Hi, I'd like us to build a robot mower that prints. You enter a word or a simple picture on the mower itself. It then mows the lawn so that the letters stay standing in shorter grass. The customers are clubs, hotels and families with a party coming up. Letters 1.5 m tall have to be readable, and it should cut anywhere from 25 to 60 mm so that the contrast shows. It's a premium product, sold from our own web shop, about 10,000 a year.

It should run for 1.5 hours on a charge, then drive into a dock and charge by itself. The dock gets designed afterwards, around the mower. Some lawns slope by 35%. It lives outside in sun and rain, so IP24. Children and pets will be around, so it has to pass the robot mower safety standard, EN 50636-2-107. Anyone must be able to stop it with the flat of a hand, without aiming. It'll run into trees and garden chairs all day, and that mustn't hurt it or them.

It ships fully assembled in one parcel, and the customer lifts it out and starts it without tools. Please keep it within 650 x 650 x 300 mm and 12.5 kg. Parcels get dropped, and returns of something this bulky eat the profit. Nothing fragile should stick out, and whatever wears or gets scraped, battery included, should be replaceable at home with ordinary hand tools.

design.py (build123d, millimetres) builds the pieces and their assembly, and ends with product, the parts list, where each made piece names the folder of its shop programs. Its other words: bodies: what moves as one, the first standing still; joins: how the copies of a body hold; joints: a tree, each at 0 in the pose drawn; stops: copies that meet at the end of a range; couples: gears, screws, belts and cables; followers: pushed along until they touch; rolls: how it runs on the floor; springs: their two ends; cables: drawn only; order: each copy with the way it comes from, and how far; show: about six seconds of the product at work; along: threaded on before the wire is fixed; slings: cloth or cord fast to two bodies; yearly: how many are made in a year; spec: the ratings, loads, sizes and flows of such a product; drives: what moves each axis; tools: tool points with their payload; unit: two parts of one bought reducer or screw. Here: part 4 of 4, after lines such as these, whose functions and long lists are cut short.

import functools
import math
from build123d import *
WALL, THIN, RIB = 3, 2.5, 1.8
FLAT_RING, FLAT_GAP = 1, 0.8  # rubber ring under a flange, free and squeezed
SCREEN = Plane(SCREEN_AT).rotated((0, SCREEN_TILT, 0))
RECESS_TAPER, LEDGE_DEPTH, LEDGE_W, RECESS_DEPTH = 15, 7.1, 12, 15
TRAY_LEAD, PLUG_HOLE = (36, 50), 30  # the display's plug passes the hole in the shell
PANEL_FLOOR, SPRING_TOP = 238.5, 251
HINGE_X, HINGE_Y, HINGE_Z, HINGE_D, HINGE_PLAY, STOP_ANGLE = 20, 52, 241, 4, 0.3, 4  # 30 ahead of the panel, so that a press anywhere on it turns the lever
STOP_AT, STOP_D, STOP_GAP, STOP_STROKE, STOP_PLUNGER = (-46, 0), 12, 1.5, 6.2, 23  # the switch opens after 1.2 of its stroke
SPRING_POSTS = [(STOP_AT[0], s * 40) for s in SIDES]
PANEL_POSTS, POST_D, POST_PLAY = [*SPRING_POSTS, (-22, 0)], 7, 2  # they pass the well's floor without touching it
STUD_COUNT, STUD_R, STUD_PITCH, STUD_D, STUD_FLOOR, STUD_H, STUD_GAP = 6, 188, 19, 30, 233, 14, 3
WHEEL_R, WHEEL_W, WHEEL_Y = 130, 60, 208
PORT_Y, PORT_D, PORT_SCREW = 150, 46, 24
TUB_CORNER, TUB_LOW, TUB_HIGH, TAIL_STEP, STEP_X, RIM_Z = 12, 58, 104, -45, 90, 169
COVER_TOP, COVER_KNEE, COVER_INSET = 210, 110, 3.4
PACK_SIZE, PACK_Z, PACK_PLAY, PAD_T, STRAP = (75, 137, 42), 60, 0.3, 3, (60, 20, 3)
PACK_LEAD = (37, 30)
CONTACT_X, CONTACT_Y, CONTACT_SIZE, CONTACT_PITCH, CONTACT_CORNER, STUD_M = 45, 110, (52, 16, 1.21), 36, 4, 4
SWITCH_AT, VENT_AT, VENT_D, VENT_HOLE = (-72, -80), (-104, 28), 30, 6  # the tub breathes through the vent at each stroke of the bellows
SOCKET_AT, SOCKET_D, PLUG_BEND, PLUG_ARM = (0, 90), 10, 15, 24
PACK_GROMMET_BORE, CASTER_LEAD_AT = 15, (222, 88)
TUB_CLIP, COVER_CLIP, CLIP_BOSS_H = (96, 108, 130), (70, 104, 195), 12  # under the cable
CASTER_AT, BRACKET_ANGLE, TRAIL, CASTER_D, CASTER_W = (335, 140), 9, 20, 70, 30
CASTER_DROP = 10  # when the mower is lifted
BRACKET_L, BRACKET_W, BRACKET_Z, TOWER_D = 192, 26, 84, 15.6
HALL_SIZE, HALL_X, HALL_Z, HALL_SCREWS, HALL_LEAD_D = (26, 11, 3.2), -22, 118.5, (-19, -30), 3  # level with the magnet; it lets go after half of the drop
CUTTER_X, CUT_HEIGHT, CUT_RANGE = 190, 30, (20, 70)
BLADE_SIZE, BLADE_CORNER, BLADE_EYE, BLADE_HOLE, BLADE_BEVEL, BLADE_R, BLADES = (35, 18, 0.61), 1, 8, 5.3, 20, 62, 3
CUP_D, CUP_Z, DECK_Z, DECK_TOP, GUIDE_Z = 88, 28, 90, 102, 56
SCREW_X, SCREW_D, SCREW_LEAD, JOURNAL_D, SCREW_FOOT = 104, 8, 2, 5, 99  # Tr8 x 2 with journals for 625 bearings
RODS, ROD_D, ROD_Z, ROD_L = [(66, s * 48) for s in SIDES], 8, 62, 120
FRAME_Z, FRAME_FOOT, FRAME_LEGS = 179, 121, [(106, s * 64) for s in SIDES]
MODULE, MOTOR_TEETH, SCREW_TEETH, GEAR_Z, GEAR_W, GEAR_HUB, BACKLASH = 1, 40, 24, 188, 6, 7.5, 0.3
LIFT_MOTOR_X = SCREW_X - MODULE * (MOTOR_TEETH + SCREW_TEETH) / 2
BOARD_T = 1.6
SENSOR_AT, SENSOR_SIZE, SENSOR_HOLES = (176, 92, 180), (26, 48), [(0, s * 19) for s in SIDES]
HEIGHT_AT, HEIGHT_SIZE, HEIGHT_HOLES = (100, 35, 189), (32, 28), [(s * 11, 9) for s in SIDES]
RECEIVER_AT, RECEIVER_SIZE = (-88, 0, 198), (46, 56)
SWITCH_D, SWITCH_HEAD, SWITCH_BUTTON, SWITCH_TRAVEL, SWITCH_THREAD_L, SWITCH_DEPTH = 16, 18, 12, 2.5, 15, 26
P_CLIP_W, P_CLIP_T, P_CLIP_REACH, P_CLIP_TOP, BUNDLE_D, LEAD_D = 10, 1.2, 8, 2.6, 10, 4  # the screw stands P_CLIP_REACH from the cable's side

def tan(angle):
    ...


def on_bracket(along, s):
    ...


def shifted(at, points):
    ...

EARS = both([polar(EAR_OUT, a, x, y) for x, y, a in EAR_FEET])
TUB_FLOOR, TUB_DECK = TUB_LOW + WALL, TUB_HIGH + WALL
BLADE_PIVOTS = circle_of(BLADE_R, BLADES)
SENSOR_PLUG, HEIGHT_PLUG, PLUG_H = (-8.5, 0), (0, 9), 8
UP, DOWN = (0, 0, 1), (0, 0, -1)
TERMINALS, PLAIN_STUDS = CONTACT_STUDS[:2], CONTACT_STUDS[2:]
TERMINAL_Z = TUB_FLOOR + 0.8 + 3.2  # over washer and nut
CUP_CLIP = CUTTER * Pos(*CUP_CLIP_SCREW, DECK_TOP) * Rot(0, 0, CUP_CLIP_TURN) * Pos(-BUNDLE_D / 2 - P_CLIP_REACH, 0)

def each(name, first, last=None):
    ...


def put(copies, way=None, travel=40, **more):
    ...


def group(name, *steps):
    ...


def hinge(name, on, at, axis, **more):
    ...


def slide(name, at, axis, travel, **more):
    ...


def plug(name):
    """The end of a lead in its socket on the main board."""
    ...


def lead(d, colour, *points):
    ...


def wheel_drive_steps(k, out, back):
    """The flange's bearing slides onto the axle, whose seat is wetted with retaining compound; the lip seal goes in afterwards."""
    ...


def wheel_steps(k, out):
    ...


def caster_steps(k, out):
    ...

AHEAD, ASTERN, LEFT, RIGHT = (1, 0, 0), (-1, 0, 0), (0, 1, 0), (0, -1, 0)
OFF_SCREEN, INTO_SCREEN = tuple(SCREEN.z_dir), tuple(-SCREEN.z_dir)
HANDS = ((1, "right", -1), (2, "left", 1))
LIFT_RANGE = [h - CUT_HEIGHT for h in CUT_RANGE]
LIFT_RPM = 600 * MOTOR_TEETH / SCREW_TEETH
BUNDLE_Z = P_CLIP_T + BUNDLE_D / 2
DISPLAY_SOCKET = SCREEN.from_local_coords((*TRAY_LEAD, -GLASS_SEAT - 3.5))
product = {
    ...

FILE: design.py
    "joints": [
        *[hinge(f"{hand} wheel", "chassis", (0, s * PORT_Y, WHEEL_R), LEFT) for _, hand, s in HANDS],
        *[hinge(f"{hand} swivel", "chassis", (CASTER_AT[0], s * CASTER_AT[1], BRACKET_Z), DOWN, type="turn-slide", range=[0, CASTER_DROP], lifted=True) for _, hand, s in HANDS],
        *[hinge(f"{hand} caster", f"{hand} swivel", (CASTER_AT[0] - TRAIL, s * CASTER_AT[1], CASTER_D / 2), LEFT) for _, hand, s in HANDS],
        slide("lift", (RODS[0][0], 0, CUT_HEIGHT + DECK_Z), UP, LIFT_RANGE),
        hinge("lift screw", "chassis", (SCREW_X, 0, SCREW_FOOT), UP),
        hinge("lift motor", "chassis", (LIFT_MOTOR_X, 0, FRAME_Z), UP),
        hinge("spindle", "lift", (CUTTER_X, 0, CUT_HEIGHT + CUP_Z), UP),
        *[hinge(f"blade {k}", "spindle", (CUTTER_X + x, y, CUT_HEIGHT), UP) for k, (x, y) in enumerate(BLADE_PIVOTS, 1)],
        hinge("stop panel", "chassis", (HINGE_X, 0, HINGE_Z), RIGHT, range=[0, STOP_ANGLE]),
        slide("stop switch", (*STOP_AT, COVER_TOP), DOWN, (0, STOP_STROKE)),
        slide("main switch", (*SWITCH_AT, TUB_HIGH), UP, (0, SWITCH_TRAVEL)),
    ],
    "stops": [
        {"joint": "lift", "at": LIFT_RANGE[0], "between": ["Guide bush-3", "Tub-1"]},
        {"joint": "lift", "at": LIFT_RANGE[1], "between": ["Guide bush-1", "Lift frame-1"]},
        {"joint": "stop panel", "at": 0, "between": ["Stop lever-1", "Shell-1"]},
        {"joint": "stop panel", "at": STOP_ANGLE, "between": ["Stop panel-1", "Shell-1"]},
        *[{"joint": f"{hand} swivel.slide", "at": 0, "between": [f"Caster fork-{k}", f"Swivel bush-{2 * k - 1}"]} for k, hand, _ in HANDS],
        *[{"joint": f"{hand} swivel.slide", "at": CASTER_DROP, "between": [f"Caster pin-{k}", f"Swivel bush-{2 * k}"]} for k, hand, _ in HANDS],
    ],
    "couples": [
        {"follows": "lift screw", "drive": "lift", "ratio": -360 / SCREW_LEAD, "between": ["Lead screw-1", "Lead nut-1"], "unit": True},
        {"follows": "lift motor", "drive": "lift screw", "ratio": -SCREW_TEETH / MOTOR_TEETH, "between": ["Motor gear-1", "Screw gear-1"]},
    ],
    "followers": [{"joint": "stop switch", "between": ["Stop switch button-1", "Stop lever-1"], "toward": -1}],
    "springs": [{"copy": f"Stop spring-{k}", "from": ["chassis", [x, y, PANEL_FLOOR]], "to": ["stop panel", [x, y, SPRING_TOP]]} for k, (x, y) in enumerate(SPRING_POSTS, 1)],
    "slings": [["Bellows-1", "chassis", "lift"]],  # clamped to tub and cup, it folds and never comes taut
    "rolls": {"along": list(AHEAD), "wheels": [[f"{hand} {joint}", f"{piece}-{k}"] for k, hand, _ in HANDS for joint, piece in (("wheel", "Tyre"), ("caster", "Caster wheel"))]},
    "drives": [
        # Driving forward, the bridges hold each wheel to 3.3 N m: enough for a slope of 35%, and too little to raise the nose off the casters there.
        *[{"joint": f"{hand} wheel", "by": [f"Wheel motor-{k}", f"Wheel motor shaft-{k}"], "rated": 5, "peak": 5.7, "speed": 210} for k, hand, _ in HANDS],
        {"joint": "spindle", "by": ["Cutter motor-1", "Cutter rotor-1"], "rated": 0.2, "peak": 0.3, "speed": 17100},
        {"joint": "lift", "by": ["Lift motor-1", "Lift motor shaft-1"], "rated": 30, "peak": 43, "speed": round(LIFT_RPM * SCREW_LEAD / 60)},
    ],
    "tools": [{"on": "Cutter disc-1", "at": [CUTTER_X, 0, CUT_HEIGHT], "payload_kg": 0}],
    # Rails: the pack gives 25.2 V, 15 A through a 10 A fuse on the main board; the limits of all bridges and the logic add up to 9.4 A. The motor rail
    # comes from a 16 A relay whose coil runs through the main switch and the stop switch; it also drops when both casters hang, and the controller
    # tests it for a welded contact. With the relay open, 680 ohms keep the bridges awake, so that they brake the blades. Behind a 2 A fuse and the
    # main switch a converter gives 5 V, 2 A to computer, display and receiver, and a regulator 3.3 V, 0.2 A to controller, encoders, Hall switches
    # and the three small boards. The dock gives 29.4 V, 1.5 A through a fuse; the controller senses it and switches the charge.
    # Pack: three cores of AWG 16, 1.25 mm2, in a JST VH plug. Wheel motors (limited to 2 A): one DRV8874 each, six cores of 0.25 mm2. Lift motor (0.43 A): DRV8871, six cores.
    # Their encoders go to timer inputs. Cutter (3 to 4.5 A): three-phase bridge, three cores of 0.75 mm2, and five cores for its Hall sensors.
    # Stop switch: two cores in the relay's coil. Caster switches: lift inputs, three cores. Sensor boards: boundary coil and shift of the shell to
    # converter inputs, four cores. Height board: home to a converter input, three cores. Computer: 5 V and serial line; receiver and display hang on the computer.
    # The cover's four leads lie in loops, so that it can be held 100 above the tub to plug them; the display's has slack too,
    # and the pack's lies in a bight, so that the pack is plugged outside its bay.
    "cables": [
        lead(7, "red", ((*PACK_LEAD, PACK_Z + PACK_SIZE[2]), UP), ((*PACK_LEAD, 143), UP), ((34, 57, 170), (-0.35, 1, 0.1)), ((2, 82, 171), ASTERN), ((-33, 63, 165), (-0.55, -0.8, -0.55)), plug("battery")),
        lead(5, "grey", ((-8, -14.5, WHEEL_R), LEFT), ((-18, 3, 146), (-0.5, -0.1, 1)), ((-30, -5, 154), (-0.9, -1, -0.1)), plug("right wheel")),
        lead(5, "grey", ((-8, 14.5, WHEEL_R), RIGHT), ((-8, -3, 147), (-0.2, -0.1, 1)), ((-29, 13, 165), (-1, 0.8, -0.4)), plug("left wheel")),
        lead(3.5, "grey", ((51, 0, 120), ASTERN), ((33, -11, 131), (-0.3, -0.5, 1)), ((25, -30, 158), (-0.7, -0.3, 0.6)), ((-20, -43, 160), ASTERN), plug("lift")),
        *[lead(d, colour, ["lift", [CUTTER_X + 2 + side, 14 + side, 116], list(UP)],
               *[["lift", list((CUP_CLIP * Pos(side, y, BUNDLE_Z)).position), list(CUP_CLIP.y_axis.direction)] for y in (-8, 8)],
               ((157 + side, 86, 138), LEFT), ((130, 113 + side, 137), ASTERN), *[((TUB_CLIP[0] + x, TUB_CLIP[1] + side, TUB_CLIP[2] + BUNDLE_Z), ASTERN) for x in (8, -8)],
               ((20, 84 + 6 * k, 160), (-1, -0.3, 0)), ((-30 - 14 * k, 70 + 7 * k, 158), (-1, -0.25, 0)), plug(name))
          for k, (d, side, colour, name) in enumerate(((5.5, -2.1, "black", "cutter"), (3.5, 2.9, "grey", "cutter Hall")))],
        *[lead(HALL_LEAD_D, "black", ((*on_bracket(HALL_X - HALL_SIZE[0] / 2, s), HALL_Z + HALL_SIZE[2] / 2), (-1, -s * tan(BRACKET_ANGLE), 0)),
               ((284, s * 119, 119), (-0.7, -s, -0.2)), ((262, s * 98, 101), (-1, -s * 0.5, -0.9)), ((236, s * 90, 88), (-1, -s * 0.2, 0)),
               *[((CASTER_LEAD_AT[0], s * CASTER_LEAD_AT[1], z), UP) for z in (TUB_HIGH - 2, TUB_DECK + 2)], ((204, s * 96, 126), (-1, s * 0.5, 0)), ((140, s * 122, 125), ASTERN),
               *[((TUB_CLIP[0] + x, s * (TUB_CLIP[1] + side), TUB_CLIP[2] + P_CLIP_T + high), ASTERN) for x in (8, -8)],
               ((22, s * 100, 153), (-1, -s * 0.8, 0.1)), ((4, s * 50, 156), (-0.1, -s, 0.1)), ((-8, s * 14, 168), (-0.8, -s, 0.2)),
               ((-28, s * 4.5, 166), (-1, 0, -0.8)), plug(f"{hand} caster"))
          for (_, hand, s), side, high in zip(HANDS, (0, 1.1), (LEAD_D / 2, 1.9))],
        lead(4, "grey", ((*shifted(HEIGHT_AT, [HEIGHT_PLUG])[0], HEIGHT_AT[2] + BOARD_T + 3), LEFT), ((79, 71, 195), ASTERN), ((34, 62, 192), (-1, -0.4, -0.1)),
             ((-20, 10, 182), (-0.5, -1, -0.3)), ((-34, -34, 170), (-0.6, -1, -0.2)), ((-68, -56, 156), (-1, -0.7, -0.2)), plug("height")),
        lead(3, "black", ((SWITCH_AT[0] + SWITCH_D / 4, SWITCH_AT[1], TUB_HIGH + SWITCH_DEPTH + 5), UP), ((-62, -72, 153), (0.55, 0.8, 0)), plug("main switch")),
        lead(2.5, "black", ((TERMINALS[0][0] - 16, -CONTACT_Y, TERMINAL_Z + 1.65), ASTERN), ((-22, -96, 80), (-0.6, 0.6, 0.6)), ((-30, -84, 118), UP), ((-50, -80, 160), ASTERN),
             ((-67.5, -66, 150), (-0.2, 0.3, -1)), plug("charge")),
        lead(2.5, "red", ((TERMINALS[1][0] - 16, CONTACT_Y, TERMINAL_Z + 1.65), ASTERN), ((-20, 100, 72), (-1, -0.7, 0.1)), ((-33, 66, 76), RIGHT), ((-33, -60, 76), RIGHT), ((-33, -82, 110), UP),
             ((-54, -83, 163), ASTERN), ((-70.5, -66, 152), (-0.1, 0.3, -1)), plug("charge")),
        lead(3, "yellow", ((STOP_AT[0], -18, COVER_TOP - THIN - 28), DOWN), ((-56, -4, 164), (-0.3, 1, -0.2)), ((-60, 34, 160), LEFT), ((-76, 50, 158), ASTERN), ((-92, 34, 158), RIGHT),
             ((-94, 6, 156), (-0.2, -1, -0.2)), plug("stop")),
        *[lead(LEAD_D, "grey", ((SENSOR_AT[0] + SENSOR_PLUG[0], s * SENSOR_AT[1], SENSOR_AT[2] - BOARD_T - 3), ASTERN),
               *[((COVER_CLIP[0] + x, s * COVER_CLIP[1], COVER_CLIP[2] - P_CLIP_T - LEAD_D / 2), ASTERN) for x in (8, -8)],
               ((24, s * 122, 184), (-1, s * 0.2, -0.2)), ((-14, s * 110, 176), (-0.6, -s, 0)), ((-44, s * 84, 174), ASTERN), ((-92, s * 80, 174), (-1, -s * 0.4, 0)),
               ((-114, s * 50, 166), (0, -s, -0.4)), plug(f"{hand} sensor")) for _, hand, s in HANDS],
        lead(3.5, "black", ((-18.5, -60, 189.4), DOWN), ((-2, -62, 172), (1, -0.1, -0.2)), ((26, -68, 170), (1, -0.4, 0)), ((40, -88, 170), RIGHT), ((20, -106, 169), ASTERN),
             ((-14, -86, 167), (-1, 1, 0)), ((-50, -56, 173), (-1, 0.5, 0)), ((-88, -46, 160), (-1, 0, -0.8)), plug("computer")),
        lead(2.5, "blue", ((RECEIVER_AT[0], -20, 190.4), DOWN), ((-72, -30, 176), (0.8, -0.6, 0)), ((-31, -31, 177), (1, 0.4, 0.2)), ((-9, -8, 186), (1, 0.1, 0)), ((6, -26, 190), RIGHT)),
        lead(3.5, "black", ((22, -26, 190), LEFT), ((22, 30, 182), (0, 1, -0.1)), ((8, 76, 180), (-0.5, 1, 0)), ((*SOCKET_AT, COVER_TOP - 14), UP)),
        lead(LEAD_D, "black", ((SOCKET_AT[0], SOCKET_AT[1] - PLUG_ARM, COVER_TOP + FLAT_GAP + PLUG_BEND), RIGHT), ((0, 20, 215), RIGHT), ((0, -50, 213), RIGHT), ((24, -76, 213), AHEAD), ((48, -50, 213), LEFT),
             ((50, 22, 213), LEFT), (SCREEN.from_local_coords((*TRAY_LEAD, -RECESS_DEPTH - 3)), OFF_SCREEN), (DISPLAY_SOCKET, OFF_SCREEN)),
    ],
    "order": [
        put("Tub-1"), put("Vent-1", UP, 70), put("Pack grommet-1", UP, 70), put(["Screw bearing inner-1", "Screw bearing outer-1"], UP, 75), put(each("Guide rod", 2), UP, 125),
        *[group(f"contact {k}", put(f"Charging contact-{k}"), put([f"Terminal stud-{k}", f"Contact stud-{k}"], DOWN, 20), put([f"Contact O-ring-{n}" for n in (k, k + 2)], UP, 20)) for k in (1, 2)],
        put("@contact 1", DOWN, 20), put("@contact 2", DOWN, 20), put(each("Contact washer", 4), UP, 115), put(each("Terminal nut", 2), UP, 115),
        put([*each("Ring terminal", 2), *each("Terminal sleeve", 2)], UP, 115), put(each("Contact nut", 4), UP, 115),
        put("Main switch seal-1", DOWN, 10), put(["Main switch-1", "Main switch button-1"], DOWN, 45), put("Main switch nut-1", UP, 70),
        group("cutter", put("Carriage-1"), put([*each("Guide bush", 2), "Magnet-1"], UP, 15), put(each("Guide bush", 3, 4), DOWN, 15), put("Cutter O-ring-1", UP, 80),
              put(["Cutter motor-1", "Cutter rotor-1"], UP, 100), put(each("Cutter motor screw", 4), DOWN, 25), put("Cutter hub-1", DOWN, 25), put("Hub end screw-1", DOWN, 20), put("Hub set screw-1", AHEAD, 50)),
        # The screw slides into its bearings. Its nut is tightened with the carriage at the foot of its rods, where the lower bearing centres it.
        put("@cutter", UP, 150), put(["Lead screw-1", "Lead nut-1"], UP, 80), put(each("Nut screw", 2), UP, 80),
        group("lift frame", put("Lift frame-1"), put(["Screw bearing inner-2", "Screw bearing outer-2"], DOWN, 15), put(each("Rod O-ring", 2), DOWN, 15),
              put(["Lift motor-1", "Lift motor shaft-1"], DOWN, 30), put(each("Lift motor washer", 3), UP, 15), put(each("Lift motor screw", 3), UP, 25)),
        put("@lift frame", UP, 95), put(each("Frame screw", 2), UP, 80), put("Screw gear-1", UP, 15), put("Gear clip-1", ASTERN, 12), put("Motor gear-1", UP, 15),
        put("Height board-1", UP, 15), put(each("Height board screw", 2), UP, 20),
        put("Bellows-1", DOWN, 70), put("Bellows ring-1", DOWN, 70), put(each("Ring screw", 4), DOWN, 80), put("Shield-1", DOWN, 25), put(each("Shield screw", 3), DOWN, 45),
        *wheel_drive_steps(1, RIGHT, LEFT), *wheel_drive_steps(2, LEFT, RIGHT), *caster_steps(1, RIGHT), *caster_steps(2, LEFT),
        put("Front beam-1", UP, 70), put(each("Beam screw", 2), UP, 70),
        put("Main board-1", UP, 60), put(each("Main board screw", 6), UP, 65),
        put([*each("Bundle clip", 2), "Lead clip-3"], UP, 55), put([*each("Clip washer", 2), "Clip washer-5"], UP, 55), put([*each("Clip screw", 2), "Clip screw-5"], UP, 65),
        group("cover", put("Cover-1"), put("Stop switch O-ring-1", DOWN, 45), put(["Stop switch-1", "Stop switch button-1"], DOWN, 70), put("Stop switch nut-1", UP, 25),
              put("Socket seal-1", UP, 10), put("Display socket-1", UP, 20), put("Socket nut-1", DOWN, 45),
              put(["Computer-1", "Receiver-1", *each("Sensor board", 2), *each("Lead clip", 2)], DOWN, 45), put(each("Clip washer", 3, 4), DOWN, 30),
              put([*each("Module screw", 8), *each("Sensor screw", 4), *each("Clip screw", 3, 4)], DOWN, 45)),
        put("Cord seal-1", UP, 45), put("@cover", UP, 45), put(each("Cover screw", len(EARS)), UP, 65),
        put("Battery pad-1", DOWN, 55), put("Battery-1", DOWN, 50), put("Hatch gasket-1", DOWN, 10), put("Hatch-1", DOWN, 10), put(each("Hatch screw", 6), DOWN, 20),
        put("Grip-1", DOWN, 50), put(each("Grip screw", 2), DOWN, 80),
        *wheel_steps(1, RIGHT), *wheel_steps(2, LEFT),
        group("pane", put("Glass-1"), put("Display-1", INTO_SCREEN, 10)),
        # The display's lead is plugged in through the tray before the glass is laid on; its M8 plug then passes the shell's hole.
        group("screen", put("Screen tray-1"), put("Tray grommet-1", INTO_SCREEN, 10), put(["Tray vent-1", "Glass tape-1"], OFF_SCREEN, 20), put("@pane", OFF_SCREEN, 15)),
        group("shell", put("Shell-1"), put([*each("Mount insert", 4), *each("Lip insert", 4), *each("Magnet", 2, 3)], DOWN, 180),
              put([copy for part in ("foot", "rubber", "top") for copy in each(f"Mount {part}", 4)], DOWN, 180),
              put("@screen", OFF_SCREEN, 25), put(each("Tray screw", 4), INTO_SCREEN, 30), put(each("Stud", STUD_COUNT), UP, 25), put(each("Stud screw", STUD_COUNT), DOWN, 180),
              put(each("Stop spring", 2), UP, 20), put("Stop panel-1", UP, 45), put("Stop lever-1", DOWN, 200), put(each("Panel washer", 2), DOWN, 200), put(each("Hinge screw", 2), DOWN, 200),
              put(each("Panel screw", len(PANEL_POSTS)), DOWN, 200),
              put("Nose lip-1", DOWN, 70), put(each("Lip screw", 4), DOWN, 80)),
        put("Display plug-1", UP, 15), put("@shell", UP, 230), put(each("Mount nut", 4), DOWN, 130),
        group("disc", put("Cutter disc-1"), put(each("Blade insert", BLADES), DOWN, 10), put(each("Blade", BLADES), DOWN, 10), put(each("Blade screw", BLADES), DOWN, 15)),
        put("@disc", DOWN, 28), put(each("Hub screw", 3), DOWN, 25),
    ],
    "show": [
        {"move": {"spindle": -360, "lift": LIFT_RANGE[0]}, "seconds": 0.4},
        {"move": {"roll": 200, "spindle": -900}, "seconds": 0.6, "steady": True},
        {"move": {"lift": LIFT_RANGE[1], "spindle": -2250}, "seconds": 1.5, "steady": True},
        {"move": {"roll": 560, "spindle": -3150}, "seconds": 1, "steady": True},
        {"move": {"lift": LIFT_RANGE[0], "spindle": -4500}, "seconds": 1.5, "steady": True},
        {"move": {"roll": 760, "spindle": -5040}, "seconds": 0.6, "steady": True},
        {"move": {"stop panel": STOP_ANGLE}, "seconds": 0.4},
        {"move": {"stop panel": 0}, "seconds": 0.3},
    ],
    "spec": {"size": [580, 562, 260], "grams": 10800, "volts": 25.2, "watts": 55, "ip": 24, "run_hours": 1.5},
}
